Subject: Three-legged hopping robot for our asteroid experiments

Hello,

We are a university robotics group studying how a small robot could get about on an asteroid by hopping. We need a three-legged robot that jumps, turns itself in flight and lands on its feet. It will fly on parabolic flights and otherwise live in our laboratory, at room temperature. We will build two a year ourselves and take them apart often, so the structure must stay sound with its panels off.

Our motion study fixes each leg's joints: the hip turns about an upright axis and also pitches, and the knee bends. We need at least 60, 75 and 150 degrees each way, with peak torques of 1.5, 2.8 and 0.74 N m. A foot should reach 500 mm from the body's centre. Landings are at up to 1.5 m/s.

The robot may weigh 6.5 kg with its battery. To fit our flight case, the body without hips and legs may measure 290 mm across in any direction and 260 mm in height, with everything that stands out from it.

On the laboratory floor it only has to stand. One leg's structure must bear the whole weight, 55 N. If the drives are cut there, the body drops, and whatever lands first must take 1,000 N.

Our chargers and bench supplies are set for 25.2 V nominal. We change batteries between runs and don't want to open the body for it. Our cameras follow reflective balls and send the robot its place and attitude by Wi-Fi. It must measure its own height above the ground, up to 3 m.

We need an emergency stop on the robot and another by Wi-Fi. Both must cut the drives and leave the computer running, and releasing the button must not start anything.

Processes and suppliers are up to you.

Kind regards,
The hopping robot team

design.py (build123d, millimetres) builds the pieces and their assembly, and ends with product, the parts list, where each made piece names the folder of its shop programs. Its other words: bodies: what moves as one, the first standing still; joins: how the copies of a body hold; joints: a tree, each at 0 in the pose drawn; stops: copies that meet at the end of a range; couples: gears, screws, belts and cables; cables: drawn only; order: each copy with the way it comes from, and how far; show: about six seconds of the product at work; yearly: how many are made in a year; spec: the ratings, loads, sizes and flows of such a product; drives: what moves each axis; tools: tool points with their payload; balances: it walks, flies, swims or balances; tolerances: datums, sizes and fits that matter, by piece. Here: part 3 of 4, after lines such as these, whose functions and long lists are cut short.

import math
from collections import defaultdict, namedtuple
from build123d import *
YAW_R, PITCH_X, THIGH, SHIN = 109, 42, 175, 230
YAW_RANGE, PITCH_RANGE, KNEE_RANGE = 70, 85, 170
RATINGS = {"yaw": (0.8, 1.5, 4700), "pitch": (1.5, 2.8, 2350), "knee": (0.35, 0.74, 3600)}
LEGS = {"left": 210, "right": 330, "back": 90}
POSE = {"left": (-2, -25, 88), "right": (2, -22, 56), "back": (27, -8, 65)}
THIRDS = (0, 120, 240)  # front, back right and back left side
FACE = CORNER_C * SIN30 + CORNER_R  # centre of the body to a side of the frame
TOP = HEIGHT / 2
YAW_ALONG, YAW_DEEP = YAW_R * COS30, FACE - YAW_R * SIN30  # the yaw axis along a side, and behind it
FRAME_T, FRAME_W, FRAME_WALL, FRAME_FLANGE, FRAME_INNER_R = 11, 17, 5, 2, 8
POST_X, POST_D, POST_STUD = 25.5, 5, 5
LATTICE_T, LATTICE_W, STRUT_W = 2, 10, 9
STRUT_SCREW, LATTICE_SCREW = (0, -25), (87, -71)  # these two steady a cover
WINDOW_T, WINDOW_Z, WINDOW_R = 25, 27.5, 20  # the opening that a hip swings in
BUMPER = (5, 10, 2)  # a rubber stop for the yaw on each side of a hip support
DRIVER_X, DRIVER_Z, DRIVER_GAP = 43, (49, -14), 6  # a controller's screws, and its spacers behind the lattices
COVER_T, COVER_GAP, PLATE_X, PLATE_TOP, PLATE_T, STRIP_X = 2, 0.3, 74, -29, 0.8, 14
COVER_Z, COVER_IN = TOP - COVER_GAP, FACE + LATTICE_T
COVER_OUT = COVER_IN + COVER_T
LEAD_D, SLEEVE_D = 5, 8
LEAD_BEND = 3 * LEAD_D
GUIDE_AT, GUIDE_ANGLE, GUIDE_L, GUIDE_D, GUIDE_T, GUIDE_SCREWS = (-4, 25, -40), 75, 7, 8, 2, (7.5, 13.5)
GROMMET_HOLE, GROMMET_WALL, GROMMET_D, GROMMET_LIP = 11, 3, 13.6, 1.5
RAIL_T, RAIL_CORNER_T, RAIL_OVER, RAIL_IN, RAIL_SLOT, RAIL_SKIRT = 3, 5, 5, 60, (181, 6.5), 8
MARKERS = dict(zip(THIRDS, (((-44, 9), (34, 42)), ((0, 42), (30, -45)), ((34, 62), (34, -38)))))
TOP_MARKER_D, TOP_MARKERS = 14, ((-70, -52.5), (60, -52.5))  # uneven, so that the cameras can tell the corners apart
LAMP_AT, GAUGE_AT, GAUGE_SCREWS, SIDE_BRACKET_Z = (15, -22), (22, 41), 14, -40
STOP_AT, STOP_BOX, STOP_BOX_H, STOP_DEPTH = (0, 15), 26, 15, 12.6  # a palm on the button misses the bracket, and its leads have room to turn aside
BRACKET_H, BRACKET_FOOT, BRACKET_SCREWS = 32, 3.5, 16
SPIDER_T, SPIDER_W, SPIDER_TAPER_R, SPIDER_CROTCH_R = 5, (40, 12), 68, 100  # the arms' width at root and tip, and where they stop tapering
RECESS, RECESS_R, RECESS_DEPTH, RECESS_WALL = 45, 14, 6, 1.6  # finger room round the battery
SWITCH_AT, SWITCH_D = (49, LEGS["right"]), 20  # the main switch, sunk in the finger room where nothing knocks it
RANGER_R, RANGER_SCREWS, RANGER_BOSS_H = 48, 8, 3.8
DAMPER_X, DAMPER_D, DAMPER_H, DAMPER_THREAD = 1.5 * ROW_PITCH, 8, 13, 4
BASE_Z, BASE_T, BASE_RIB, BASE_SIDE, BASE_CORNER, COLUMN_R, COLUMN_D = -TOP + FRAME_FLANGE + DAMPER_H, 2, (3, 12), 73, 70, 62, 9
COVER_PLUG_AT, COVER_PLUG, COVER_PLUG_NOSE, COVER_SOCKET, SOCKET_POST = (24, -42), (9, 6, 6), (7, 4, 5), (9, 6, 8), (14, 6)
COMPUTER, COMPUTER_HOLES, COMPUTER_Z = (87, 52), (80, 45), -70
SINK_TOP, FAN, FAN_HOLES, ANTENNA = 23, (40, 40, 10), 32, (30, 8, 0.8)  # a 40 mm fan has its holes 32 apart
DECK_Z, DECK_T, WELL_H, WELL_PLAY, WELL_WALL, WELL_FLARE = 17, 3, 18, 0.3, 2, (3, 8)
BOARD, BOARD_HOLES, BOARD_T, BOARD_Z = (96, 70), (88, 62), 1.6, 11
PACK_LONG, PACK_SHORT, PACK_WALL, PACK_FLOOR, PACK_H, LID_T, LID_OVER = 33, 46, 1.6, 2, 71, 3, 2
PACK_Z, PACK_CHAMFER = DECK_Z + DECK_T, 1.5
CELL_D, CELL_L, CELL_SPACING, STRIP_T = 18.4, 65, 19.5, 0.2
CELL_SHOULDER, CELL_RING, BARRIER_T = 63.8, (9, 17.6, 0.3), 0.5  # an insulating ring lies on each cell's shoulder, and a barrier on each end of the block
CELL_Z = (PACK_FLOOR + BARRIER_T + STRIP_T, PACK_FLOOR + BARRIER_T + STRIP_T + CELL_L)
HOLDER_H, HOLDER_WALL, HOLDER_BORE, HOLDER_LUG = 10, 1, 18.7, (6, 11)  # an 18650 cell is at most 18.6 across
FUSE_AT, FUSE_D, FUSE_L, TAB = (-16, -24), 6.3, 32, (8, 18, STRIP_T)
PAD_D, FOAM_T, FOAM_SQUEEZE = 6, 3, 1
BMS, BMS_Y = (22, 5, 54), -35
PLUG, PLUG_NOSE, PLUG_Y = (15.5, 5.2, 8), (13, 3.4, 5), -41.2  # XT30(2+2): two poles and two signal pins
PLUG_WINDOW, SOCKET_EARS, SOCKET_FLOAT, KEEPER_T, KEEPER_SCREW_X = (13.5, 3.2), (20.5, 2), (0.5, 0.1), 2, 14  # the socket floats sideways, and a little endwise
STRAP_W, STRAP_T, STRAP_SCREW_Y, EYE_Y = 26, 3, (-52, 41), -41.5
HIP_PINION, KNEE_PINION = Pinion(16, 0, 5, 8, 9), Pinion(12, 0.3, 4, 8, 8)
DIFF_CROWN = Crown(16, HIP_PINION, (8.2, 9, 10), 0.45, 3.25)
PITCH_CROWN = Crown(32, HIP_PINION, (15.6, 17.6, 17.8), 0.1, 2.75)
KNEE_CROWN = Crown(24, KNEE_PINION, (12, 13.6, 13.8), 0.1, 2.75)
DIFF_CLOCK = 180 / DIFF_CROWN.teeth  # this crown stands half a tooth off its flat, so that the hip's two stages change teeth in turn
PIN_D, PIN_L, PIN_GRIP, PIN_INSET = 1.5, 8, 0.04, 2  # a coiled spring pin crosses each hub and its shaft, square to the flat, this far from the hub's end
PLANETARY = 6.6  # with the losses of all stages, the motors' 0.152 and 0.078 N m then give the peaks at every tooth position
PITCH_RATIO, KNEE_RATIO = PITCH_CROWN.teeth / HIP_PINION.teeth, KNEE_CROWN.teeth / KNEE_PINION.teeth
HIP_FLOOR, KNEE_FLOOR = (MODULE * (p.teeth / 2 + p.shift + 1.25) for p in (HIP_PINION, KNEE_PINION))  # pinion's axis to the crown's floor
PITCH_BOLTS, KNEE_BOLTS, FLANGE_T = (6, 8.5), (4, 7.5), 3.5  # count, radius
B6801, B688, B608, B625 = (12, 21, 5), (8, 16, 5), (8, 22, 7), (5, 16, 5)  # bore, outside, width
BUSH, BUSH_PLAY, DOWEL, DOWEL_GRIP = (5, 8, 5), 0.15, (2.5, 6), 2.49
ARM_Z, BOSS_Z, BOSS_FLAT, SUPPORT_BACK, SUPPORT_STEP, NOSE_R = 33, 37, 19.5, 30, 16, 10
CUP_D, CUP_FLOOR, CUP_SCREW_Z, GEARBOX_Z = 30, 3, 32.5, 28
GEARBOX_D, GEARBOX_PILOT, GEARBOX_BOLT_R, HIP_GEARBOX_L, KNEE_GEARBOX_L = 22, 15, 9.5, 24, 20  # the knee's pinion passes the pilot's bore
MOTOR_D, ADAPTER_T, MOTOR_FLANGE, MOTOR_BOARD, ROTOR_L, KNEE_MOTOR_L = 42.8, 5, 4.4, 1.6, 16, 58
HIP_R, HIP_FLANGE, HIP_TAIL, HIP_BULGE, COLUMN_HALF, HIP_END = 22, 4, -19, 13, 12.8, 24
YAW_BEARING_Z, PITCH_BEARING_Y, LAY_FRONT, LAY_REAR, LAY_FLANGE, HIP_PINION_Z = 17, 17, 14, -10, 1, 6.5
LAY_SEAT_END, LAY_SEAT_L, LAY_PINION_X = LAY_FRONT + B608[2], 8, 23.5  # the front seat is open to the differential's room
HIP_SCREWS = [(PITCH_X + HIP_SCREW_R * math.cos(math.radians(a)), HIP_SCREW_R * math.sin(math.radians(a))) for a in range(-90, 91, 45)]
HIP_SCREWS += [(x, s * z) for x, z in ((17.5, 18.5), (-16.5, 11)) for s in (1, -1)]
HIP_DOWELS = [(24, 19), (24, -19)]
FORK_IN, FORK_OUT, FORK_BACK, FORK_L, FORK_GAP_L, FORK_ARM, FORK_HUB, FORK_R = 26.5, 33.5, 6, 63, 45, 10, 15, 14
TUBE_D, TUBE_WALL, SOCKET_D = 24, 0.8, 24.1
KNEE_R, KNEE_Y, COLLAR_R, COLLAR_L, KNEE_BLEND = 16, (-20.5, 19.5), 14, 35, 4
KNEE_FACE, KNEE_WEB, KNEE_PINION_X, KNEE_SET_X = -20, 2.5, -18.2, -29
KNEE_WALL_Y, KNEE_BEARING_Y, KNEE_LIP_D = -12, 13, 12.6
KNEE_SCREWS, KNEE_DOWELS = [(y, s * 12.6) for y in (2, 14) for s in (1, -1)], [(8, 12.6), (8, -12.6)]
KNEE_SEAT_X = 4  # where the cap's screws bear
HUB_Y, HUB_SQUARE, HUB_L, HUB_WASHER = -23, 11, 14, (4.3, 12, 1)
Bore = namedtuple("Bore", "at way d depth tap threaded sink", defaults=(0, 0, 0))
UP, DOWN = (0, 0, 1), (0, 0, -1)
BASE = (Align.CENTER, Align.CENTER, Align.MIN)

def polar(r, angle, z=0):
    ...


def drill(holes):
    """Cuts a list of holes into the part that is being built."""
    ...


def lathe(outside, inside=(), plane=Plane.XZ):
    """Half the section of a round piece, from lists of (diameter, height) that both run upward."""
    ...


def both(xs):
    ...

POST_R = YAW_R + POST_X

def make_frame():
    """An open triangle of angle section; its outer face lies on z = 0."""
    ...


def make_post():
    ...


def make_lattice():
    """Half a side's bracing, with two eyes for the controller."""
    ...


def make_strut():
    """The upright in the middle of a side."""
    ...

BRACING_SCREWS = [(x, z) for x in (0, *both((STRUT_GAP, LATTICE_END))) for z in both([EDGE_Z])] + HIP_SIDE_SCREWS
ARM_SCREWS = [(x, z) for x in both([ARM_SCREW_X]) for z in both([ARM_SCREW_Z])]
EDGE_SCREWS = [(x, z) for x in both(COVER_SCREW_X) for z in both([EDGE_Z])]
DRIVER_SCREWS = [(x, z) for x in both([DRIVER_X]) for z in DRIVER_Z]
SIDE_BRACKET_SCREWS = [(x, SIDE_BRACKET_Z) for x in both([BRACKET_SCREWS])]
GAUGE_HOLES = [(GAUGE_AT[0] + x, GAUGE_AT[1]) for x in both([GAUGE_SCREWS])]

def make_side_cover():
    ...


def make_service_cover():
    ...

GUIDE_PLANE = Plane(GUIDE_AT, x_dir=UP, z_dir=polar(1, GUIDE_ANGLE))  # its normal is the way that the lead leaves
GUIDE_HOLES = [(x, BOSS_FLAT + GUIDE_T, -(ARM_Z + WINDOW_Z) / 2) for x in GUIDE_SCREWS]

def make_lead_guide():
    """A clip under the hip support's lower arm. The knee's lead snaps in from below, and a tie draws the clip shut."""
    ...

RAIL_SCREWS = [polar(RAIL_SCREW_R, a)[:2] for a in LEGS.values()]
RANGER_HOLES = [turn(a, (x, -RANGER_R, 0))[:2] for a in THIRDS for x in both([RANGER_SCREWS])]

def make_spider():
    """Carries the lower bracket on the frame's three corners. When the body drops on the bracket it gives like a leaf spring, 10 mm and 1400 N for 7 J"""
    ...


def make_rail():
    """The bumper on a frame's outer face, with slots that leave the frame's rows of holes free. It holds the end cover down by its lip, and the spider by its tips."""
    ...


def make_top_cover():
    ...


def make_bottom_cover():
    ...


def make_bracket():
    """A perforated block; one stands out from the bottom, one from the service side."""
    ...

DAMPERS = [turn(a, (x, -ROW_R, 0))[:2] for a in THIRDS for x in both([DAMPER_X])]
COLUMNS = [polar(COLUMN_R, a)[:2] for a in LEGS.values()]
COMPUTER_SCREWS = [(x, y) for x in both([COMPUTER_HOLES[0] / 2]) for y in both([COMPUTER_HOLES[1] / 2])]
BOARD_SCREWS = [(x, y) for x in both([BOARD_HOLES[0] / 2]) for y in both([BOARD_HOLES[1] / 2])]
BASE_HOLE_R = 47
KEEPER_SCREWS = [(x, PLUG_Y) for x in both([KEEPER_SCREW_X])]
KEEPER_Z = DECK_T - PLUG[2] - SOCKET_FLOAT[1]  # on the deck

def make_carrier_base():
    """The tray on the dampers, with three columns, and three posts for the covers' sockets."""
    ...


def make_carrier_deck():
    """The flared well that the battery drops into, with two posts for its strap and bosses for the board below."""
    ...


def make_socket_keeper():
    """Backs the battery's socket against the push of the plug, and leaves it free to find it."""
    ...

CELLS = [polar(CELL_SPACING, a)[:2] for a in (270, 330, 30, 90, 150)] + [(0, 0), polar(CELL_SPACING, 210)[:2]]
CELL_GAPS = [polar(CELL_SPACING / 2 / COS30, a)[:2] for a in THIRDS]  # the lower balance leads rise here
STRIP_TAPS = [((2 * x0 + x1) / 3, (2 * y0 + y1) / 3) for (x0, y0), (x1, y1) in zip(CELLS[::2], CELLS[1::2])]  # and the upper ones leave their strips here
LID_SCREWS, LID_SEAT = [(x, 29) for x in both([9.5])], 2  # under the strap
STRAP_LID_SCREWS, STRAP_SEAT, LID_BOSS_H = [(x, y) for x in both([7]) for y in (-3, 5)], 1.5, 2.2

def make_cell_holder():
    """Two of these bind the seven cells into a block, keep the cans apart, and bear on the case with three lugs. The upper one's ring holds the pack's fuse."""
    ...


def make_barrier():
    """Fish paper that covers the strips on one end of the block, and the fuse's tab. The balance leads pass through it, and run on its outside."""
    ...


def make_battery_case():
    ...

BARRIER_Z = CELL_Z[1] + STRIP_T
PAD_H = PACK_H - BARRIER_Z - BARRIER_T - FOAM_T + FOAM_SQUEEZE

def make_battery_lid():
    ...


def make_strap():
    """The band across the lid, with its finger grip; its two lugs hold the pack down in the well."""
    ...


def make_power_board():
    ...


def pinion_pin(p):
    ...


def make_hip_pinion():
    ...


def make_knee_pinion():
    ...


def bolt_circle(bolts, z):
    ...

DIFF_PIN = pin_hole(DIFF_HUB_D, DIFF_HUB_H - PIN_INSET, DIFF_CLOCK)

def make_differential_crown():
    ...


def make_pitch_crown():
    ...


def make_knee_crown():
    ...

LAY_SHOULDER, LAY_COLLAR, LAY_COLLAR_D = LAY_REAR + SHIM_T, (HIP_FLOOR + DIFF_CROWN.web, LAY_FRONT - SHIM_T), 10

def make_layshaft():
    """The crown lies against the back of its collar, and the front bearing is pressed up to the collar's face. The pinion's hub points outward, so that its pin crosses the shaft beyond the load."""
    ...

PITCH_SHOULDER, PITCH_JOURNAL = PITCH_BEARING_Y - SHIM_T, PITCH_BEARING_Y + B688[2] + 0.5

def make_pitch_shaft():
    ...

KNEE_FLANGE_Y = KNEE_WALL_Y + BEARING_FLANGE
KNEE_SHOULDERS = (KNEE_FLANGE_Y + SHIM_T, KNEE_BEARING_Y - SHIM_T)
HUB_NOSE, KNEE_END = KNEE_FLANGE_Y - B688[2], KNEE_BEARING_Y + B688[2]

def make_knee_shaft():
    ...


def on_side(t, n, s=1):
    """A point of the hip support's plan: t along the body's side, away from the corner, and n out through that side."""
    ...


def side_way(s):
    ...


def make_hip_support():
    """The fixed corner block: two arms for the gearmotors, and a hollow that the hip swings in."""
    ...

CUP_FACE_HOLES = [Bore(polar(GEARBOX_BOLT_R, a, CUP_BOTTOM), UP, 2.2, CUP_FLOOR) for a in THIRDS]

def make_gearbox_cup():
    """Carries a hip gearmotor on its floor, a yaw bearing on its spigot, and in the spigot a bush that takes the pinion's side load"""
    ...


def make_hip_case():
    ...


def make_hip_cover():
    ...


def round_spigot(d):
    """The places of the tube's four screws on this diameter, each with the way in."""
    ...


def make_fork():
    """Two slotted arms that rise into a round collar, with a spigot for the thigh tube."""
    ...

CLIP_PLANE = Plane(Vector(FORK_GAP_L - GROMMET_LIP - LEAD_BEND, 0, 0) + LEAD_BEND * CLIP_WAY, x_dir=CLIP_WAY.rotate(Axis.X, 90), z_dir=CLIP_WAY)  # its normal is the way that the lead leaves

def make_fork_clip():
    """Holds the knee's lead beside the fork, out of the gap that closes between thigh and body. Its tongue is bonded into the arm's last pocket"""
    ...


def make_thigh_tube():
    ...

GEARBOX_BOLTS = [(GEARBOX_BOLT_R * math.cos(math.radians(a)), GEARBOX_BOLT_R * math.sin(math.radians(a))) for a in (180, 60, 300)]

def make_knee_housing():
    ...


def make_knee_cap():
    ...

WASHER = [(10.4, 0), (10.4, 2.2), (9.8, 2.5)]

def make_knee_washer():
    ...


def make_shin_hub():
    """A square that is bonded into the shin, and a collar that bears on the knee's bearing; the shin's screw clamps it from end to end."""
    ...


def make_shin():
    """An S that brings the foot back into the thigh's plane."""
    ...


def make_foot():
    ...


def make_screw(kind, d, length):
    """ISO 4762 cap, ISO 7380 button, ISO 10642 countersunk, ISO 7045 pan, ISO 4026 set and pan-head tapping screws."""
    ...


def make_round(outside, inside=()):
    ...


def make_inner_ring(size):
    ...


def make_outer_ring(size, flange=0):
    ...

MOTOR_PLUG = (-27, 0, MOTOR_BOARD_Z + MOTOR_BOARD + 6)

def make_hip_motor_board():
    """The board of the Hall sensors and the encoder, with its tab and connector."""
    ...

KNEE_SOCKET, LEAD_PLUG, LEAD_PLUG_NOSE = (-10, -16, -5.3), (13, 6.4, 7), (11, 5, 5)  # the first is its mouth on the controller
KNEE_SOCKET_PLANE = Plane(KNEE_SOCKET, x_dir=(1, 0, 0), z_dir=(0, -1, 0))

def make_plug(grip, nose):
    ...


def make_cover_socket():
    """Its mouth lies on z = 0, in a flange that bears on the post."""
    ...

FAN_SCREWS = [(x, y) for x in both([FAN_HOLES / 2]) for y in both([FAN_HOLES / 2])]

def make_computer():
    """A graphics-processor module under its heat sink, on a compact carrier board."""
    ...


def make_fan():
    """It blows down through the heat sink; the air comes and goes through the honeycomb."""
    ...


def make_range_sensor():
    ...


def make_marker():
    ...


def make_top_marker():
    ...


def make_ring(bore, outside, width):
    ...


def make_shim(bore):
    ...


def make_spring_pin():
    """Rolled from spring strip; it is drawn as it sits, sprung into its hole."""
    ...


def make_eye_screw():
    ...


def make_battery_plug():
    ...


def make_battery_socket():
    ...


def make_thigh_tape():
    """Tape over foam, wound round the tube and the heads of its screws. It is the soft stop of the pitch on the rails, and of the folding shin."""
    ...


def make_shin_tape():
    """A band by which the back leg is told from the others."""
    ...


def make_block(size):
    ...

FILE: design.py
def make_stop_button():
    return make_round([(14.4, -STOP_DEPTH), (14.4, -7), (16, -7), (16, 0), (19, 0), (19, 3), (14, 3), (14, 6), (24, 7), (24, 11), (19, 13.5), (8, 14.5)])


PANEL_NUT_H, SWITCH_DEPTH, SWITCH_TAB, SWITCH_TAB_Y, ROCKER_D = 3, 18, (6.3, 0.8, 8), 4, 17


def make_main_switch():
    """A round rocker switch's case, with its thread and two tabs; the panel's face lies on z = 0."""
    with BuildPart() as case:
        revolve(lathe([(SWITCH_D - 2, -SWITCH_DEPTH), (SWITCH_D - 2, -10), (SWITCH_D, -10), (SWITCH_D, 0), (SWITCH_D + 3, 0), (SWITCH_D + 3, 1.2), (SWITCH_D + 1.4, 2)]), Axis.Z)
        drill([Bore((0, 0, 2), DOWN, ROCKER_D, 5)])
        with Locations([(0, y, -SWITCH_DEPTH - SWITCH_TAB[2]) for y in both([SWITCH_TAB_Y])]):
            Box(*SWITCH_TAB, align=BASE)
    return case.part


def make_rocker():
    with BuildPart() as rocker:
        with Locations((0, 0, -3)):
            Cylinder(ROCKER_D / 2 - 0.2, 10, align=BASE)
        split(bisect_by=Plane((0, 0, 3.8), z_dir=Vector(UP).rotate(Axis.X, 10)), keep=Keep.BOTTOM)
    return rocker.part


def make_grommet():
    """Keeps the knee's lead off the edge of its hole in the fork; the wall's outer face lies on z = 0"""
    low, high = -GROMMET_WALL - GROMMET_LIP, GROMMET_LIP
    side = [(GROMMET_HOLE, low), (GROMMET_D, -GROMMET_WALL), (GROMMET_HOLE, -GROMMET_WALL), (GROMMET_HOLE, 0), (GROMMET_D, 0), (GROMMET_D - 1.5, high)]
    return make_round(side, [(LEAD_D, low), (LEAD_D, 0), (LEAD_D + 2, high)])


def make_damper():
    with BuildPart() as damper:
        Cylinder(DAMPER_D / 2, DAMPER_H, align=BASE)
        drill([Bore((0, 0, 0), UP, 3, DAMPER_THREAD), Bore((0, 0, DAMPER_H), DOWN, 3, DAMPER_THREAD)])
    return damper.part


# ================================================================ where every copy sits, and the order it goes in
# Every screw that goes into metal is set with medium threadlocker. Gears are pinned; medium retaining compound only fills the play of their bores, and a puller shears it cold.
# The screws of side covers and rails are only drawn snug, so that the nylon can slide in its slots.
# All teeth are packed with MoS2 extreme-pressure grease before a housing is closed, and are run in without load.
PLACES, BODIES, JOINS, SCREWS = defaultdict(list), defaultdict(list, body=[]), [], set()
JOINTS, STOPS, COUPLES, DRIVES, TOOLS, CABLES = [], [], [], [], [], []
BODY = Pos(0, 0, TOP + SPIDER_T + BRACKET_H)
FLIP = Rot(0, 180, 0)
DOWEL_PAIR = ("Dowel", "Diamond pin")  # the diamond's lands stand square to the line between the two
SCREW_NAMES = {"ISO4762": "Cap screw", "ISO7380": "Button screw", "ISO10642": "Countersunk screw", "ISO7045": "Pan screw", "ISO4026": "Set screw", "TAPPING": "Tapping screw"}


def put(name, place, body="body"):
    PLACES[name].append(place)
    BODIES[body].append(copy := f"{name}-{len(PLACES[name])}")
    return copy


def facing(at, z, x=None):
    return Location(Plane(at, x_dir=x, z_dir=z))


def point(frame, p=(0, 0, 0)):
    return [round(v, 4) for v in (frame * Pos(*p)).position]


def way(frame, d):
    return [round(v, 6) for v in ((frame * Pos(*d)).position - frame.position).normalized()]


def step(copies, frame=None, come_from=UP, travel=30):
    copies = [copies] if isinstance(copies, str) else list(copies)
    return {"put": copies, "from": way(frame, come_from), "travel": travel} if frame else {"put": copies}


def group(name, steps, frame, come_from, travel):
    return [{"group": name, "steps": steps}, step("@" + name, frame, come_from, travel)]


def screws(kind, d, length, frame, seats, out=UP, body="body"):
    """Puts a set of screws whose heads look the same way, and gives the step that drives them."""
    name = f"{SCREW_NAMES[kind]} {'' if kind == 'TAPPING' else 'M'}{d}x{length}"
    SCREWS.add((name, kind, d, length))
    return step([put(name, frame * facing(at, out), body) for at in seats], frame, out, length + 3)


def bearing(name, place, inner_body, outer_body):
    return [put(name + " inner ring", place, inner_body), put(name + " outer ring", place, outer_body)]


def pinned(gear, shaft, place, hole, body):
    """Beds a gear on its shaft, and gives the step that drives the pin through both."""
    across = place * facing(hole.at, hole.way) * Pos(0, 0, hole.depth / 2)
    pin = put("Spring pin", across, body)
    JOINS.extend([[gear, shaft, "glue"], [pin, gear, "press"], [pin, shaft, "press"]])
    return step(pin, across, DOWN, PIN_L + 2)


def hinge(name, on, moves, frame, axis, span=None, drawn=0):
    JOINTS.append({"name": name, "type": "hinge", "on": on, "moves": moves, "at": point(frame), "axis": way(frame, axis), **({"range": [-span - drawn, span - drawn]} if span else {})})


def stops(name, span, drawn, *pairs):
    """The copies that meet at the upper and at the lower end of a joint's range."""
    STOPS.extend({"joint": name, "at": s * span - drawn, "between": pair} for s, pair in zip((1, -1), pairs))


def rating(joint):
    return {**dict(zip(("rated", "peak", "speed"), RATINGS[joint])), "brake": False}


def cable(d, finish, *stations):
    """A station is (body, frame, point) or (body, frame, point, direction)."""
    CABLES.append({"d": d, "finish": finish, "through": [[body, point(frame, p), *[way(frame, v) for v in heading]] for body, frame, p, *heading in stations]})


def inside(frame, *stations):
    return [("body", frame, *s) for s in stations]


X, Y, BACK_X, BACK_Y = (1, 0, 0), (0, 1, 0), (-1, 0, 0), (0, -1, 0)
ALONG_X, ALONG_Y = facing((0, 0, 0), X, Y), facing((0, 0, 0), Y, X)  # lay a round piece's z along x, or along y
BESIDE = Rot(0, 0, -30)  # from a corner's frame: x along the side that its lead leaves by, and y out through that side


def leg_frames(side):
    yaw, pitch, knee = POSE[side]
    corner = BODY * Rot(0, 0, LEGS[side]) * Pos(YAW_R, 0, 0)
    hip = corner * Rot(0, 0, yaw)
    thigh = hip * Pos(PITCH_X, 0, 0) * Rot(0, -pitch, 0)
    return corner, hip, thigh, thigh * Pos(THIGH, 0, 0), thigh * Pos(THIGH, 0, 0) * Rot(0, -knee, 0)


def hip_module(side):
    """The support, the swivelling housing with its two gear stages, and both gearmotors."""
    corner, hip, thigh, _, _ = leg_frames(side)
    housing, lay, limb = f"{side} hip", f"{side} layshaft", f"{side} thigh"
    lay_turn = -PITCH_RATIO * POSE[side][1]
    along = hip * Rot(lay_turn, 0, 0) * ALONG_X
    shaft = put("Layshaft", along, lay)
    front = bearing("Bearing 608", along * Pos(0, 0, LAY_FRONT), lay, housing)
    rear = bearing("Bearing F625", hip * ALONG_X * Pos(0, 0, LAY_REAR) * FLIP, lay, housing)
    small_place, output_place = along * Pos(0, 0, LAY_PINION_X), along * Pos(0, 0, HIP_FLOOR) * Rot(180, 0, 0) * Rot(0, 0, -DIFF_CLOCK)
    small, output = put("Hip pinion", small_place, lay), put("Differential crown", output_place, lay)
    lay_steps = [step(shaft), step(put("Shim 8", along * Pos(0, 0, LAY_COLLAR[1]), lay), hip, X, 20), step(front, hip, X, 20),
                 step(small, hip, X, 12), pinned(small, shaft, small_place, pinion_pin(HIP_PINION), lay), step(output, hip, BACK_X, 32), pinned(output, shaft, output_place, DIFF_PIN, lay),
                 step(put("Shim 5", along * Pos(0, 0, LAY_REAR), lay), hip, BACK_X, 8), step(rear, hip, BACK_X, 8)]

    across = thigh * ALONG_Y
    axle = put("Pitch shaft", across, limb)
    wheel_place = across * Pos(0, 0, HIP_FLOOR) * Rot(180, 0, 0)
    wheel = put("Pitch crown", wheel_place, limb)
    pair = [bearing("Bearing 688", across * Pos(0, 0, z), limb, housing) for z in (PITCH_BEARING_Y, -PITCH_BEARING_Y - B688[2])]
    shims = [put("Shim 8", across * Pos(0, 0, z), limb) for z in (PITCH_SHOULDER, -PITCH_BEARING_Y)]
    pitch_steps = [step(axle), step(wheel, hip, Y, 26), screws("ISO10642", 2, 6, wheel_place, bolt_circle(PITCH_BOLTS, -PITCH_CROWN.web), DOWN, limb),
                   step(shims[0], hip, Y, 16), step(pair[0], hip, Y, 16), step(shims[1], hip, BACK_Y, 16), step(pair[1], hip, BACK_Y, 16)]

    case, cover = put("Hip case", hip, housing), put("Hip cover", hip, housing)
    dowels = [put(name, hip * facing((x, DOWEL[1] / 2, z), BACK_Y, X), housing) for name, (x, z) in zip(DOWEL_PAIR, HIP_DOWELS)]
    hip_steps = [step(case), step(dowels, hip, BACK_Y, 8), *group(f"{side} pitch shaft", pitch_steps, hip, BACK_Y, 35), *group(lay, lay_steps, hip, BACK_Y, 45), step(cover, hip, BACK_Y, 35),
                 screws("ISO4762", 2, 8, hip, [(x, -HIP_FLANGE, z) for x, z in HIP_SCREWS], BACK_Y, housing)]
    JOINS.extend([[front[0], shaft, "press"], [rear[0], shaft, "press"], *[[p[0], axle, "press"] for p in pair], *[[d, case, "press"] for d in dowels]])
    hinge(f"{side} yaw", "body", housing, hip, UP, YAW_RANGE, POSE[side][0])
    hinge(f"{side} pitch", housing, limb, thigh, BACK_Y, PITCH_RANGE, POSE[side][1])
    hinge(lay, housing, lay, hip, X)
    COUPLES.append({"follows": lay, "drive": f"{side} pitch", "ratio": -PITCH_RATIO, "between": [small, wheel]})

    support = put("Hip support", corner)
    pads = [corner * facing((*on_side(WINDOW_T + BUMPER[0] / 2, YAW_DEEP, s), 0), -Vector(side_way(s)), (*on_side(1, 0, s), 0)) for s in (1, -1)]
    bumpers = [put("Yaw bumper", pad) for pad in pads]
    JOINS.extend([bumper, support, "glue"] for bumper in bumpers)
    stops(f"{side} yaw", YAW_RANGE, POSE[side][0], [case, bumpers[0]], [cover, bumpers[1]])
    steps = [step(support), *[step(bumper, pad, UP, 8) for bumper, pad in zip(bumpers, pads)], *group(housing, hip_steps, corner, X, 60)]
    for level, s, joint, other in (("upper", 1, "yaw", "pitch"), ("lower", -1, "pitch", "yaw")):
        end = Rot(90 - 90 * s, 0, 0)
        fixed, drive, spin = corner * end, f"{side} {level} pinion", f"{side} {level} rotor"
        turning, face = hip * Rot(0, 0, -s * (lay_turn + DIFF_CLOCK)) * end, fixed * Pos(0, 0, GEARBOX_Z)
        cup, post = put("Gearbox cup", fixed), put("Post", fixed * Pos(POST_X, 0, ARM_Z))
        stator, rotor = put("Hip motor stator", face), put("Hip motor rotor", face, spin)
        carrier = put("Hip gearbox output", turning * Pos(0, 0, GEARBOX_Z), drive)
        unit = [put("Hip gearbox case", face), stator, put("Hip motor board", face), rotor, carrier]
        rings = bearing("Bearing 6801", fixed * Pos(0, 0, YAW_BEARING_Z), "body", housing)
        gear = put("Hip pinion", seat := turning * Pos(0, 0, HIP_PINION_Z), drive)
        bush = put("Bush", fixed * Pos(0, 0, YAW_BEARING_Z))
        motor_steps = [step(cup), step(unit, fixed, UP, 35), screws("ISO4762", 2, 6, fixed, [h.at for h in CUP_FACE_HOLES], DOWN), step(bush, fixed, DOWN, 18), step(rings, fixed, DOWN, 18),
                       step(gear, fixed, DOWN, 12), pinned(gear, carrier, seat, pinion_pin(HIP_PINION), drive)]
        steps += group(f"{side} {level} motor", motor_steps, fixed, UP, 35)
        steps += [screws("ISO4762", 2.5, 8, fixed, [polar(BOSS_FLAT, a, CUP_SCREW_Z)], polar(1, a)) for a in (60, -60)] + [step(post, fixed, UP, 8)]
        JOINS.extend([[rings[0], cup, "press"], [bush, cup, "glue"]])
        hinge(drive, housing, drive, hip, UP)
        hinge(spin, drive, spin, hip, UP)
        COUPLES.append({"follows": drive, "drive": lay, "ratio": -s * DIFF_CROWN.teeth / HIP_PINION.teeth, "between": [gear, output]})
        COUPLES.append({"follows": spin, "drive": drive, "ratio": PLANETARY - 1, "between": [rotor, carrier], "unit": True})
        DRIVES.append({"joint": f"{side} {joint}", "by": [stator, rotor], "with": f"{side} {other}", **rating(joint)})
    beside = corner * BESIDE
    return steps + [step(put("Lead guide", beside), beside, Y, 10), screws("ISO7045", 2, 5, beside, GUIDE_HOLES, Y)]


def limb_steps(side):
    """Thigh, knee and shin. The motor's lead is drawn through fork and grommet, tied in its clip and given its plug on the bench; it goes on and comes off with the leg."""
    corner, _, thigh, knee, shin = leg_frames(side)
    limb, lower, drive, spin = (f"{side} {n}" for n in ("thigh", "shin", "knee pinion", "knee rotor"))
    across = shin * ALONG_Y
    axle = put("Knee shaft", across, lower)
    wheel_place = across * Pos(0, 0, -KNEE_FLOOR)
    wheel = put("Knee crown", wheel_place, lower)
    plain = bearing("Bearing 688", across * Pos(0, 0, KNEE_BEARING_Y), lower, limb)
    flanged = bearing("Bearing F688", across * Pos(0, 0, KNEE_FLANGE_Y) * FLIP, lower, limb)
    shims = [put("Shim 8", across * Pos(0, 0, z), lower) for z in (KNEE_SHOULDERS[1], KNEE_FLANGE_Y)]
    shaft_steps = [step(axle), step(wheel, knee, BACK_Y, 30), screws("ISO10642", 2, 6, wheel_place, bolt_circle(KNEE_BOLTS, -KNEE_CROWN.web), DOWN, lower),
                   step(shims[0], knee, Y, 8), step(plain, knee, Y, 8), step(shims[1], knee, BACK_Y, 28), step(flanged, knee, BACK_Y, 25)]

    housing, cap = put("Knee housing", knee, limb), put("Knee cap", knee, limb)
    face = facing((KNEE_FACE, 0, 0), BACK_X, BACK_Y)
    turning = knee * Rot(KNEE_RATIO * POSE[side][2], 0, 0)
    stator, rotor, carrier = put("Knee motor stator", knee * face, limb), put("Knee motor rotor", knee * face, spin), put("Knee gearbox output", turning * face, drive)
    unit = [put("Knee gearbox case", knee * face, limb), stator, rotor, carrier]
    gear = put("Knee pinion", seat := turning * facing((KNEE_PINION_X + KNEE_PINION.length, 0, 0), BACK_X, BACK_Y), drive)
    motor_steps = [step(unit), step(gear, knee, X, 12), pinned(gear, carrier, seat, pinion_pin(KNEE_PINION), drive)]
    dowels = [put(name, knee * facing((-DOWEL[1] / 2, y, z), X, Y), limb) for name, (y, z) in zip(DOWEL_PAIR, KNEE_DOWELS)]
    tube, tape, fork = put("Thigh tube", thigh, limb), put("Thigh tape", thigh * ALONG_X, limb), put("Fork", thigh, limb)
    clip, clip_tie = put("Fork clip", thigh, limb), put("Lead tie", thigh * Location(CLIP_PLANE.offset(0.3)), limb)
    fork_steps = [step(fork), step(put("Grommet", thigh * facing((FORK_GAP_L, 0, 0), BACK_X), limb), thigh, BACK_X, 10), step(clip, thigh, BACK_Y, 8)]
    washer = put("Knee washer", across * Pos(0, 0, KNEE_END), lower)
    thigh_steps = [step(housing), *group(f"{side} knee motor", motor_steps, knee, BACK_X, 30), screws("ISO4762", 2, 6, knee, [(KNEE_FACE + KNEE_WEB, y, z) for y, z in GEARBOX_BOLTS], X, limb),
                   step(dowels, knee, X, 8), *group(f"{side} knee shaft", shaft_steps, knee, X, 25), step(cap, knee, X, 20),
                   screws("ISO4762", 2, 8, knee, [(KNEE_SEAT_X, y, z) for y, z in KNEE_SCREWS], X, limb), step(washer, knee, Y, 8),
                   screws("ISO10642", 3, 8, across, [(0, 0, KNEE_END + WASHER[-1][1])], UP, lower),
                   step(tube, knee, BACK_X, 85), screws("ISO4026", 2, 3, knee, [(KNEE_SET_X, 0, -COLLAR_R - 0.2)], DOWN, limb),
                   *group(f"{side} fork", fork_steps, knee, BACK_X, 20), {"put": [clip_tie], "in_place": "tied"},
                   *[screws("ISO7380", 3, 4, thigh, [at], -Vector(inward), limb) for at, inward in round_spigot(TUBE_D)], {"put": [tape], "in_place": "wound"}]

    bone, hub = put("Shin", shin, lower), put("Shin hub", across * Pos(0, 0, HUB_Y), lower)
    foot = put("Foot", shin * facing((SHIN, 0, 0), BACK_X), lower)
    JOINS.extend([[tube, housing, "glue"], [tape, tube, "glue"], [hub, bone, "glue"], [foot, bone, "glue"], [clip, fork, "glue"], [clip_tie, clip, "tie"],
                  *[[r[0], axle, "press"] for r in (plain, flanged)], *[[d, housing, "press"] for d in dowels]])
    hinge(f"{side} knee", limb, lower, knee, BACK_Y, KNEE_RANGE, POSE[side][2])
    stops(f"{side} pitch", PITCH_RANGE, POSE[side][1], [tape, "Rail-1"], [tape, "Rail-2"])
    stops(f"{side} knee", KNEE_RANGE, POSE[side][2], [bone, tape], [bone, tape])
    hinge(drive, limb, drive, knee, X)
    hinge(spin, limb, spin, knee, X)
    COUPLES.append({"follows": drive, "drive": f"{side} knee", "ratio": KNEE_RATIO, "between": [gear, wheel]})
    COUPLES.append({"follows": spin, "drive": drive, "ratio": PLANETARY, "between": [rotor, carrier], "unit": True})
    DRIVES.append({"joint": f"{side} knee", "by": [stator, rotor], **rating("knee")})
    TOOLS.append({"on": foot, "at": point(shin, (SHIN, 0, 0)), "payload_kg": 0})
    shin_steps = [step(bone), step(hub, shin, Y, 20), step(foot, shin, X, 25)]
    if side == "back":
        shin_steps.append({"put": [band := put("Shin tape", shin, lower)], "in_place": "wound"})
        JOINS.append([band, bone, "glue"])
    number = list(LEGS).index(side)
    mouth = side_frame(THIRDS[number], FACE - DRIVER_GAP) * Location(KNEE_SOCKET_PLANE)
    plug, tie = put("Lead plug", mouth), put("Lead tie", corner * BESIDE * Location(GUIDE_PLANE.offset(GUIDE_L / 2)))
    way_out = [[round(length * v, 3) for v in way(mouth, heading)] for heading, length in ((UP, 10), (BACK_X, 15), (Y, 40))]  # between strut and lattice
    JOINS.extend([[plug, f"Motor controller-{number + 1}", "press"], [tie, f"Lead guide-{number + 1}", "tie"]])
    return [*group(limb, thigh_steps, thigh, X, 30), *[screws("ISO10642", 4, 10, thigh, [(0, s * FORK_OUT, 0)], (0, s, 0), limb) for s in (1, -1)],
            {"put": [plug], "path": way_out}, {"put": [tie], "in_place": "tied"}, *group(lower, shin_steps, shin, BACK_Y, 25),
            step(put("Large washer", shin * facing((0, HUB_Y - HUB_L, 0), BACK_Y), lower), shin, BACK_Y, 8), screws("ISO7380", 4, 8, shin, [(0, HUB_Y - HUB_L - HUB_WASHER[2], 0)], BACK_Y, lower)]


def side_frame(angle, distance):
    """x along a side, y up and z outward, this far from the centre."""
    return BODY * Rot(0, 0, angle) * Location(Plane.XZ.offset(distance))


def flat(places, z=0):
    return [(x, y, z) for x, y in places]


def cover_mouth(angle):
    """Where a side cover's plug meets its socket."""
    return side_frame(angle, COLUMN_R + BASE_RIB[0] / 2 + 1) * Pos(*COVER_PLUG_AT, 0)


def bracing(angle):
    """A side's two lattices with their controller, and its strut, screwed metal to metal to frames and hip supports. The robot is whole without its covers."""
    inner = side_frame(angle, FACE)
    lattices = [put("Lattice", inner), put("Lattice", inner * Pos(0, 0, LATTICE_T) * FLIP)]
    steps = [step(put("Motor controller", side_frame(angle, FACE - DRIVER_GAP))), step(lattices, inner, UP, 10), screws("ISO7045", 2, 5, inner, flat(DRIVER_SCREWS, LATTICE_T))]
    return [*group(f"bracing {angle}", steps, inner, UP, 45), step(put("Strut", inner), inner, UP, 10), screws("ISO7380", 3, 8, inner, flat(BRACING_SCREWS, LATTICE_T))]


def side_panel(angle):
    """A cover goes on last. The leads of its lamp, or of its button and gauge, are long enough to be plugged while it is held 50 mm off its place."""
    service, outer = angle == THIRDS[2], side_frame(angle, COVER_OUT)
    cover = put("Service cover" if service else "Side cover", BODY * Rot(0, 0, angle))
    steps = [step(cover)]
    if service:
        box = outer * Pos(*STOP_AT, STOP_BOX_H)
        steps += [step(put("Stop button", box), outer, UP, 20), step(put("Stop button nut", box * Pos(0, 0, -COVER_T - PANEL_NUT_H)), outer, DOWN, 15),
                  step(put("Charge gauge", outer * Pos(*GAUGE_AT, -COVER_T)), outer, DOWN, 10), screws("ISO7045", 2, 5, outer, flat(GAUGE_HOLES)),
                  step(put("Bracket", outer * Pos(0, SIDE_BRACKET_Z, PLATE_T)), outer, UP, 10), screws("TAPPING", 2.9, 9.5, outer, flat(SIDE_BRACKET_SCREWS, PLATE_T + BRACKET_FOOT))]
    else:
        lamp = put("Status lamp", outer * Pos(*LAMP_AT, -COVER_T - 1))
        steps.append(step(lamp, outer, DOWN, 10))
        JOINS.append([lamp, cover, "glue"])
    markers = [put("Marker", outer * Pos(x, y, PLATE_T if y < PLATE_TOP else 0)) for x, y in MARKERS[angle]]
    JOINS.extend([m, cover, "glue"] for m in markers)
    plug = put("Cover plug", cover_mouth(angle))
    JOINS.append([plug, f"Cover socket-{THIRDS.index(angle) + 1}", "press"])
    return [step(plug, outer, UP, 30), *group(f"panel {angle}", steps, outer, UP, 45), screws("ISO7380", 3, 14, outer, flat(ARM_SCREWS)), screws("ISO7045", 2, 8, outer, flat(EDGE_SCREWS)),
            screws("ISO7045", 2, 5, outer, flat((STRUT_SCREW, LATTICE_SCREW))), step(markers, outer, UP, 10)]


def battery_steps():
    """Seven cells in series, every other one upside down, are bound in their holders, ringed, spot-welded from both ends and covered before the block goes into its case.
    The pack plugs in as it drops into the well, and is charged outside the robot."""
    pack = BODY * Pos(0, 0, PACK_Z)
    (low, high), lid = CELL_Z, pack * Pos(0, 0, PACK_H)
    places = [pack * (Pos(x, y, high) * FLIP if i % 2 else Pos(x, y, low)) for i, (x, y) in enumerate(CELLS)]
    cells, rings = [put("Cell", place) for place in places], [put("Insulating ring", place * Pos(0, 0, CELL_SHOULDER)) for place in places]
    holders, fuse = [put("Cell holder", pack * Pos(0, 0, z)) for z in (low, high - HOLDER_H)], put("Pack fuse", pack * Pos(*FUSE_AT, high - FUSE_L))
    JOINS.extend([*[[cell, holder, "glue"] for cell in cells for holder in holders], *[[ring, cell, "glue"] for ring, cell in zip(rings, cells)], [fuse, holders[1], "glue"]])
    strips = []
    for i, ((x0, y0), (x1, y1)) in enumerate(zip(CELLS, CELLS[1:])):
        strips.append(put("Cell strip", pack * Pos((x0 + x1) / 2, (y0 + y1) / 2, low - STRIP_T if i % 2 else high) * Rot(0, 0, math.degrees(math.atan2(y1 - y0, x1 - x0)))))
        JOINS.extend([strips[-1], cell, "weld"] for cell in cells[i:i + 2])
    minus, plus = put("Cell tab", pack * Pos(0, CELLS[0][1] - 4, low - STRIP_T)), put("Cell tab", pack * Pos(CELLS[-1][0], FUSE_AT[1] + TAB[1] / 2, high))
    barriers = [put("Barrier", pack * Pos(0, 0, z)) for z in (PACK_FLOOR, BARRIER_Z)]
    JOINS.extend([[minus, cells[0], "weld"], [plus, cells[-1], "weld"], [plus, fuse, "solder"], [barriers[0], strips[1], "glue"], [barriers[1], strips[0], "glue"]])
    block = [step(holders[0]), step(cells, pack, UP, 20), step(holders[1], pack, UP, 25), step(fuse, pack, UP, 35), step(rings[::2], pack, UP, 10), step(rings[1::2], pack, DOWN, 10),
             step([*strips[::2], plus], pack, UP, 10), step([*strips[1::2], minus], pack, DOWN, 10), step(barriers[0], pack, DOWN, 10), step(barriers[1], pack, UP, 10)]
    case, plug = put("Battery case", pack), put("Battery plug", pack * Pos(0, PLUG_Y, 0))
    in_case = [put("Insert", lid * Pos(0, EYE_Y, 0)), *[put("Lid insert", lid * Pos(x, y, 0)) for x, y in LID_SCREWS]]
    in_lid = [put("Lid insert", lid * Pos(x, y, LID_T)) for x, y in STRAP_LID_SCREWS]
    cap, foam = put("Battery lid", lid), [put("Foam pad", lid * Pos(x, y, -PAD_H - FOAM_T)) for x, y in CELLS]
    JOINS.extend([[plug, case, "glue"], *[[i, case, "press"] for i in in_case], *[[i, cap, "press"] for i in in_lid], *[[pad, cap, "glue"] for pad in foam]])  # inserts are set with heat
    steps = [step(case), step(plug, pack, DOWN, 12), step(in_case, pack, UP, 8), *group("cell block", block, pack, UP, 75), step(put("Battery manager", pack * Pos(0, BMS_Y, PACK_FLOOR)), pack, UP, 75),
             *group("lid", [step(cap), step(in_lid, pack, UP, 8), step(foam, pack, DOWN, 8)], pack, UP, 20), screws("ISO7045", 2, 5, lid, flat(LID_SCREWS, LID_SEAT)),
             step(put("Eye screw", lid * Pos(0, EYE_Y, LID_T)), pack, UP, 10), step(put("Strap", lid * Pos(0, 0, LID_T)), pack, UP, 15), screws("ISO7045", 2, 5, lid, flat(STRAP_LID_SCREWS, LID_T + STRAP_SEAT))]
    return [*group("battery", steps, BODY, UP, 80), screws("ISO7380", 3, 10, lid, [(0, y, LID_T + STRAP_T) for y in STRAP_SCREW_Y])]


BOARD_PLACE = BODY * Pos(0, 0, BOARD_Z) * FLIP
SWITCH_PLACE = BODY * Pos(*polar(*SWITCH_AT, TOP - RECESS_DEPTH)) * Rot(0, 0, SWITCH_AT[1])
ANTENNA_PLACE = side_frame(THIRDS[1], COLUMN_R + BASE_RIB[0] / 2) * Pos(0, BASE_Z + (BASE_T + BASE_RIB[1]) / 2, 0)  # on the tray's rib, behind the strut and the nylon cover

def body_steps():
    bottom, top = BODY * Pos(0, 0, -TOP), BODY * Pos(0, 0, TOP)
    base, deck, sink = (BODY * Pos(0, 0, z) for z in (BASE_Z, DECK_Z, COMPUTER_Z + SINK_TOP))
    steps = [step(put("Frame", bottom)), step([put("Damper", bottom * Pos(x, y, FRAME_FLANGE)) for x, y in DAMPERS], BODY, UP, 12), screws("ISO7380", 3, 5, bottom, flat(DAMPERS), DOWN),
             step(tray := put("Carrier base", base), BODY, UP, 15), screws("ISO7380", 3, 5, base, flat(DAMPERS, BASE_T)),
             step(put("Computer", BODY * Pos(0, 0, COMPUTER_Z)), BODY, UP, 100), screws("TAPPING", 2.2, 6.5, BODY, flat(COMPUTER_SCREWS, COMPUTER_Z + BOARD_T)),
             step(put("Fan", sink), BODY, UP, 15), screws("ISO7380", 3, 14, sink, flat(FAN_SCREWS, FAN[2])), step(antenna := put("Antenna", ANTENNA_PLACE), ANTENNA_PLACE, UP, 10)]
    for mouth in map(cover_mouth, THIRDS):
        steps.append(step(half := put("Cover socket", mouth), mouth, UP, 12))
        JOINS.append([half, tray, "glue"])
    well, jack = put("Carrier deck", deck), put("Battery socket", deck * Pos(0, PLUG_Y, DECK_T))
    inserts = [put("Insert", deck * Pos(0, y, DECK_T + PACK_H)) for y in STRAP_SCREW_Y]
    JOINS.extend([[antenna, tray, "glue"], *[[i, well, "press"] for i in inserts]])  # inserts are set with heat
    deck_steps = [step(well), step(inserts, BODY, UP, 8), step(jack, BODY, DOWN, 12), step(put("Socket keeper", deck * Pos(0, PLUG_Y, KEEPER_Z)), BODY, DOWN, 10),
                  screws("TAPPING", 2.2, 6.5, deck, flat(KEEPER_SCREWS, KEEPER_Z - KEEPER_T), DOWN), step(put("Power board", BOARD_PLACE), BODY, DOWN, 10), screws("TAPPING", 2.2, 6.5, BOARD_PLACE, flat(BOARD_SCREWS, BOARD_T))]
    steps += [*group("deck", deck_steps, BODY, UP, 30), screws("TAPPING", 2.9, 9.5, deck, flat(COLUMNS, DECK_T))]
    posts = [polar(POST_R, a) for a in LEGS.values()]
    for side in LEGS:
        steps += group(f"{side} corner", hip_module(side), BODY, UP, 20)
    steps += [screws("ISO7380", 3, 14, bottom, posts, DOWN), step(put("Frame", top * FLIP), BODY, UP, 20), screws("ISO7380", 3, 14, top, posts)]
    for angle in THIRDS:
        steps += bracing(angle)

    sensors, level = [put("Range sensor", bottom * Rot(0, 0, a - 90) * Pos(RANGER_R, 0, COVER_T + RANGER_BOSS_H)) for a in THIRDS], COVER_T + RANGER_BOSS_H + BOARD_T
    floor_steps = [step(put("Bottom cover", bottom)), step(sensors, BODY, UP, 10), screws("TAPPING", 2.2, 6.5, bottom, flat(RANGER_HOLES, level))]
    under = bottom * FLIP * Pos(0, 0, SPIDER_T)
    spider_steps = [step(put("Spider", bottom * FLIP)), step(put("Bracket", under), BODY, DOWN, 10), screws("ISO7380", 3, 8, under, [(x, 0, BRACKET_FOOT) for x in both([BRACKET_SCREWS])])]
    roof, markers = put("Top cover", top), [put("Top marker", top * Pos(x, y, 0)) for x, y in TOP_MARKERS]
    JOINS.extend([m, roof, "glue"] for m in markers)
    roof_steps = [step(roof), step([put("Main switch", SWITCH_PLACE), put("Main switch rocker", SWITCH_PLACE)], BODY, UP, 30),
                  step(put("Main switch nut", SWITCH_PLACE * Pos(0, 0, -RECESS_WALL - PANEL_NUT_H)), BODY, DOWN, 25)]
    steps += [*group("floor", floor_steps, BODY, DOWN, 20), *group("spider", spider_steps, BODY, DOWN, 20), *group("roof", roof_steps, BODY, UP, 40), step(markers, BODY, UP, 10)]
    for end in (top, bottom * FLIP):
        steps += [step(put("Rail", end), end, UP, 15), screws("ISO7380", 4, 10, end, flat(RAIL_SCREWS, RAIL_CORNER_T))]
    return steps


ORDER = body_steps() + [s for side in LEGS for s in limb_steps(side)] + [s for angle in THIRDS for s in side_panel(angle)] + battery_steps()

# the sockets of the power board, in its own plan; its parts hang downward
SOCKETS = {"battery": (30, -25), "feed 0": (-41.5, -19), "feed 120": (-41.5, -7), "feed 240": (-41.5, 5), "logic 0": (19, -16.5), "logic 120": (27, -16.5), "logic 240": (35, -16.5),
           "computer": (43, 2), "data": (43, 15), "range 0": (43, -13), "range 120": (-31, 30), "range 240": (-17, 30), "lamp 120": (-5, 30), "lamp 0": (3, 30),
           "manager": (11, 30), "stop": (22, 30), "gauge": (33, 30)}
SOCKET_Y, SOCKET_FACE = -68.7, -65  # a controller's sockets: their middle and their inner face
COVER_LANE = 9  # all of a cover's leads keep to this side of the strut, so that the cover lifts off with them
# The free loop under each hip as it happens to hang, from the yaw axis: places and headings. It is 175 long, and keeps its bends over three diameters.
LOOPS = {"left": [((25, 55, -46), (2, 9, -3)), ((43, 89, -50), (8, 6, 2)), ((73, 82, -31), (3, -8, 5)), ((68, 44, -22), (-3, -10, 1))],
         "right": [((21, 49, -42), (-2, 9, -3)), ((11, 63, -63), (-2, -2, -10)), ((15, 49, -80), (6, -8, -3)), ((33, 36, -76), (8, -3, 5)), ((48, 36, -59), (5, 1, 8)), ((60, 36, -33), (3, -3, 9))],
         "back": [((49, 30, -52), (7, 4, -6)), ((74, 56, -67), (6, 8, 1)), ((86, 72, -37), (-1, -3, 10)), ((73, 43, -15), (-3, -9, 2))]}


def socket(name, pin=0):
    x, y = SOCKETS[name]
    return ("body", BODY, (-x - pin, y, BOARD_Z - BOARD_T), DOWN)


def cover_lead(angle, d, colour, start, contact, *stations):
    """A lead from the power board to a contact (column, row) of a cover's socket, and on from the plug, through a loop of slack and up beside the strut, to these stations."""
    mouth, (column, row) = cover_mouth(angle), contact
    x, lane, out = 2 * column, COVER_LANE - 2 * column, COVER_PLUG[2] + 6 + row
    cable(d, colour, start, *inside(mouth, ((x, row + 10, -COVER_SOCKET[2] - 12), (0, -1, 1)), ((x, row, -COVER_SOCKET[2]), UP)))
    back, low = lane - COVER_PLUG_AT[0], -18 - x
    cable(d, colour, *inside(mouth, ((x, row, COVER_PLUG[2]), UP), ((x, -6, out), BACK_Y), (((x + back) / 2, low - 8, out), BACK_X), ((back, -6, out), Y), ((back, 8, out), Y)),
          *inside(BODY * Rot(0, 0, angle), *stations))


def wire_up():
    for side, angle in zip(LEGS, THIRDS):
        corner, hip, thigh, _, _ = leg_frames(side)
        wall, limb = BODY * Rot(0, 0, angle), f"{side} thigh"
        plug = (MOTOR_PLUG[0], 10, GEARBOX_Z + MOTOR_PLUG[2] - 3)
        cable(4, "black rubber", ("body", corner, plug, Y), ("body", wall, (-35, SOCKET_Y, 66), X))
        cable(4, "black rubber", ("body", corner, (*plug[:2], -plug[2]), Y), *inside(wall, ((-47, -62, -60),), ((-29, -61, -38),), ((-28, SOCKET_Y, -16), UP)))
        beside, guide, mouth = corner * BESIDE, corner * BESIDE * Location(GUIDE_PLANE), side_frame(angle, FACE - DRIVER_GAP) * Location(KNEE_SOCKET_PLANE)
        clip, turn_in = thigh * Location(CLIP_PLANE), Vector(GUIDE_AT) + Vector(polar(LEAD_BEND, GUIDE_ANGLE + 90)) - (0, LEAD_BEND, 0)
        loop = [(f"{side} hip", hip, *s) for s in LOOPS[side]]
        cable(LEAD_D, "#d8d5cf plastic", ("body", mouth, (0, 0, LEAD_PLUG[2]), UP), *inside(beside, ((-67, 16, GUIDE_AT[2]), X), (tuple(turn_in), X)), *inside(guide, ((0, 0, 0), UP), ((0, 0, GUIDE_L), UP)),
              *loop, *[(limb, clip, (0, 0, z), DOWN) for z in (GUIDE_L, 0)], *[(limb, thigh, (FORK_GAP_L + x, 0, 0), X) for x in (-GROMMET_LIP, 2 * GROMMET_WALL)],
              (limb, thigh, (THIGH + KNEE_FACE - KNEE_GEARBOX_L - KNEE_MOTOR_L, 0, 0), X))
        sleeve = [("body", guide, (0, 0, GUIDE_L), UP), *loop]
        cable(SLEEVE_D, "#d8d5cf plastic", *sleeve)  # a loose braided sleeve on the same lead
        if side == "left":  # this sleeve's end is taped
            cable(SLEEVE_D + 0.6, "black rubber", *sleeve[:3])
        if angle != THIRDS[2]:  # the EtherCAT chain goes on to the next controller
            cable(3, "blue plastic", *inside(wall, ((35, SOCKET_Y, 66), X), ((62, -36, 66), Y), ((52, 4, 66), Y)), ("body", wall * Rot(0, 0, 120), (-10, SOCKET_FACE, 66), BACK_Y))
            for pin, colour in ((1, "green plastic"), (-1, "black rubber")):
                cover_lead(angle, 1, colour, socket(f"lamp {angle}", pin), (1, pin), ((LAMP_AT[0] + pin, 11 - COVER_IN, LAMP_AT[1] - 4), UP), ((LAMP_AT[0] + pin, 5 - COVER_IN, LAMP_AT[1]), BACK_Y))
        for name, d, x in (("feed", 5, 7), ("logic", 2.5, 14)):
            cable(d, "red plastic", socket(f"{name} {angle}"), ("body", wall, (x, SOCKET_FACE, -12), BACK_Y))
        sensor, s = wall * Rot(0, 0, -90), 1 if angle == THIRDS[1] else -1
        level = -TOP + COVER_T + RANGER_BOSS_H + BOARD_T + 2.2
        cable(1.5, "yellow plastic", socket(f"range {angle}"), *inside(sensor, (polar(BASE_HOLE_R - 4, 28 * s, COMPUTER_Z + 20), DOWN), (polar(BASE_HOLE_R - 2, 28 * s, BASE_Z + 3), DOWN),
                                                                        ((RANGER_R - 6, 15 * s, BASE_Z - 2.5), (0, -s, 0)), ((RANGER_R - 4, s, level), (0, -s, -1))))
    pack = BODY * Pos(0, 0, PACK_Z)
    level, behind = COMPUTER_Z + 6, DRIVER_GAP / 2 - FACE
    cable(3, "red plastic", socket("computer"), ("body", BODY, (-38.5, 9, level + 6), DOWN))
    cable(2.5, "yellow plastic", socket("data"), ("body", BODY, (-38.5, -9, level + 6), DOWN))
    cable(3, "blue plastic", *inside(BODY, ((38.5, -9, level + 6), UP), ((28, SOCKET_FACE, -12), BACK_Y)))
    cable(1.1, "black rubber", ("body", BODY, (38.5, 13, level + 6), UP), *inside(ANTENNA_PLACE, ((0, 10, -5), UP), ((0, 0, ANTENNA[2] + 0.55), BACK_Y)))
    for s, colour in ((1, "red plastic"), (-1, "black rubber")):
        cable(1, colour, *inside(BODY, ((FAN[0] / 2, 7 + s, COMPUTER_Z + SINK_TOP + 3), X), ((38.5, 7 + s, level + 6), DOWN)))
        tags = STOP_DEPTH - STOP_BOX_H - COVER_OUT + 0.6
        for column in (0, 1):  # a pair of leads for each of the stop button's two contacts
            x, z = COVER_LANE - 2 * column, STOP_AT[1] + 2.5 * s
            cover_lead(THIRDS[2], 1.2, colour, socket("stop", 4 * column - 2 + s), (column, -s), ((x, behind + s, z - 6), UP), ((x, -COVER_IN, z + column * 1.3), BACK_Y),
                       ((STOP_AT[0] + 5 * column - 2.5, tags, z + column * 1.3), BACK_X))
        cover_lead(THIRDS[2], 1.2, colour, socket("gauge", -s), (-1, -s), ((GAUGE_AT[0] + s, behind, STOP_AT[1]), UP), ((GAUGE_AT[0] + s, 3 - COVER_IN, GAUGE_AT[1] - 3.5), UP))

    # the battery: its plus from the socket by way of the main switch, with slack to lift the top cover; its minus and the alarm pair straight to the board
    under, tabs = PACK_Z - PLUG[2], -SWITCH_DEPTH - SWITCH_TAB[2]
    starts = [inside(BODY, ((-1, PLUG_Y, under), DOWN), ((8, -46, 0), X)), [socket("battery", -2.5), *inside(BODY, ((-12, -34, -14), (0.8, -0.6, 0)), ((8, -49, -8), X))]]
    for k, start in enumerate(starts):
        cable(2.6, "red plastic", *start, *inside(BODY, ((17 + k, -53 - 3 * k, 20), UP), ((17 + k, -53 - 3 * k, 64), UP), ((25 + 2 * k, -47 - 3 * k, 74), (4, 3, 0)), ((32 + 2 * k, -41 - 3 * k, 58), DOWN)),
              *inside(SWITCH_PLACE, ((2 * k - 1, -12 + 4 * k, tabs - 10 - 5 * k), Y), ((0, SWITCH_TAB_Y * (2 * k - 1), tabs), UP)))
    cable(2.6, "black rubber", socket("battery", 2.5), *inside(BODY, ((-18, -34, -10), (0.8, -0.6, 0)), ((-5, PLUG_Y, under), UP)))
    cable(1.2, "yellow plastic", socket("manager"), *inside(BODY, ((-4, -5, -18), BACK_Y), ((4.5, PLUG_Y, under), UP)))
    # in the pack: from the plug to the management board, and from there to the fuse and to the minus tab
    for x, d, colour in ((-1, 2.6, "red plastic"), (-5, 2.6, "black rubber"), (4.5, 1.2, "yellow plastic")):
        cable(d, colour, *inside(pack, ((x, PLUG_Y, PLUG[2]), UP), ((x, BMS_Y - BMS[1] / 2 - d / 2, 26), UP)))
    (low, high), board, face = CELL_Z, PACK_FLOOR + BMS[2], BMS_Y + BMS[1] / 2 + 1.3
    cable(2.6, "red plastic", *inside(pack, ((*FUSE_AT, high - FUSE_L), DOWN), ((-6, face, 14), (1, -1, -1))))
    cable(2.6, "black rubber", *inside(pack, *[((0, face, z), UP) for z in (low, 20)]))
    over = BARRIER_Z + BARRIER_T + 0.5
    for i in range(len(CELLS) - 1):  # a balance lead from each strip, through the barrier; those from below rise between the cells
        s = 1 if i < 3 else -1
        lane, (x, y) = s * (10.5 + 0.9 * (i % 3)), CELL_GAPS[i // 2] if i % 2 else STRIP_TAPS[i // 2]
        start = [((x, y, z), UP) for z in ((low, high - 2, BARRIER_Z) if i % 2 else (BARRIER_Z,))]
        along = [((lane, level, over + 0.4 * (i % 3)), BACK_Y) for level in (5, -8, -22) if level < y - 4]
        cable(0.8, "yellow plastic", *inside(pack, *start, *along, ((s * (3 + 0.9 * (i % 3)), BMS_Y + 2, board), DOWN)))


wire_up()


def copies(name, piece):
    return [place * piece for place in PLACES[name]]


def screw_copies(name):
    return copies(name, make_screw(*next(s[1:] for s in SCREWS if s[0] == name)))


if __name__ == "__main__":
    assembly = Compound(children=[
        *copies("Range sensor", make_range_sensor()),  # Range sensor
        *copies("Frame", make_frame()),  # Frame
        *copies("Bottom cover", make_bottom_cover()),  # Bottom cover
        *copies("Damper", make_damper()),  # Damper
        *copies("Carrier base", make_carrier_base()),  # Carrier base
        *copies("Computer", make_computer()),  # Computer
        *copies("Carrier deck", make_carrier_deck()),  # Carrier deck
        *copies("Power board", make_power_board()),  # Power board
        *copies("Layshaft", make_layshaft()),  # Layshaft
        *copies("Hip pinion", make_hip_pinion()),  # Hip pinion
        *copies("Differential crown", make_differential_crown()),  # Differential crown
        *copies("Pitch shaft", make_pitch_shaft()),  # Pitch shaft
        *copies("Pitch crown", make_pitch_crown()),  # Pitch crown
        *copies("Hip case", make_hip_case()),  # Hip case
        *copies("Hip cover", make_hip_cover()),  # Hip cover
        *copies("Hip support", make_hip_support()),  # Hip support
        *copies("Gearbox cup", make_gearbox_cup()),  # Gearbox cup
        *copies("Post", make_post()),  # Post
        *copies("Hip motor board", make_hip_motor_board()),  # Hip motor board
        *copies("Top cover", make_top_cover()),  # Top cover
        *copies("Marker", make_marker()),  # Marker
        *copies("Side cover", make_side_cover()),  # Side cover
        *copies("Lattice", make_lattice()),  # Lattice
        *copies("Strut", make_strut()),  # Strut
        *copies("Service cover", make_service_cover()),  # Service cover
        *copies("Stop button", make_stop_button()),  # Stop button
        *copies("Bracket", make_bracket()),  # Bracket
        *copies("Rail", make_rail()),  # Rail
        *copies("Strap", make_strap()),  # Strap
        *copies("Battery case", make_battery_case()),  # Battery case
        *copies("Battery lid", make_battery_lid()),  # Battery lid
        *copies("Knee shaft", make_knee_shaft()),  # Knee shaft
        *copies("Knee crown", make_knee_crown()),  # Knee crown
        *copies("Knee housing", make_knee_housing()),  # Knee housing
        *copies("Knee cap", make_knee_cap()),  # Knee cap
        *copies("Knee pinion", make_knee_pinion()),  # Knee pinion
        *copies("Thigh tube", make_thigh_tube()),  # Thigh tube
        *copies("Fork", make_fork()),  # Fork
        *copies("Grommet", make_grommet()),  # Grommet
        *copies("Knee washer", make_knee_washer()),  # Knee washer
        *copies("Shin", make_shin()),  # Shin
        *copies("Shin hub", make_shin_hub()),  # Shin hub
        *copies("Foot", make_foot()),  # Foot
        *copies("Lead guide", make_lead_guide()),  # Lead guide
        *copies("Cell holder", make_cell_holder()),  # Cell holder
        *copies("Socket keeper", make_socket_keeper()),  # Socket keeper
        *copies("Spider", make_spider()),  # Spider
        *copies("Fork clip", make_fork_clip()),  # Fork clip
        *copies("Barrier", make_barrier()),  # Barrier
        *copies("Fan", make_fan()),  # Fan
        *copies("Main switch", make_main_switch()),  # Main switch
        *copies("Main switch rocker", make_rocker()),  # Main switch rocker
        *copies("Main switch nut", make_ring(SWITCH_D, SWITCH_D + 4, PANEL_NUT_H)),  # Main switch nut
        *copies("Cover plug", make_plug(COVER_PLUG, COVER_PLUG_NOSE)),  # Cover plug
        *copies("Cover socket", make_cover_socket()),  # Cover socket
        *copies("Yaw bumper", make_block(BUMPER)),  # Yaw bumper
        *copies("Spring pin", make_spring_pin()),  # Spring pin
        *copies("Shim 5", make_shim(B625[0])),  # Shim 5
        *copies("Shim 8", make_shim(B688[0])),  # Shim 8
        *copies("Insulating ring", make_ring(*CELL_RING)),  # Insulating ring
        *copies("Pack fuse", make_round([(FUSE_D, 0), (FUSE_D, FUSE_L)])),  # Pack fuse
        *copies("Antenna", make_block(ANTENNA)),  # Antenna
        *copies("Foam pad", make_round([(PAD_D, 0), (PAD_D, FOAM_T)])),  # Foam pad
        *copies("Lead plug", make_plug(LEAD_PLUG, LEAD_PLUG_NOSE)),  # Lead plug
        *copies("Lead tie", make_ring(GUIDE_D, GUIDE_D + 2.4, 2.5)),  # Lead tie
        *copies("Shin tape", make_shin_tape()),  # Shin tape
        *copies("Battery manager", make_block(BMS)),  # Battery manager
        *copies("Battery plug", make_battery_plug()),  # Battery plug
        *copies("Battery socket", make_battery_socket()),  # Battery socket
        *copies("Eye screw", make_eye_screw()),  # Eye screw
        *copies("Top marker", make_top_marker()),  # Top marker
        *copies("Thigh tape", make_thigh_tape()),  # Thigh tape
        *copies("Bush", make_ring(BUSH[0] + 0.04, *BUSH[1:])),  # Bush
        *copies("Large washer", make_ring(*HUB_WASHER)),  # Large washer
        *copies("Bearing 6801 inner ring", make_inner_ring(B6801)),  # Bearing 6801 inner ring
        *copies("Bearing 6801 outer ring", make_outer_ring(B6801)),  # Bearing 6801 outer ring
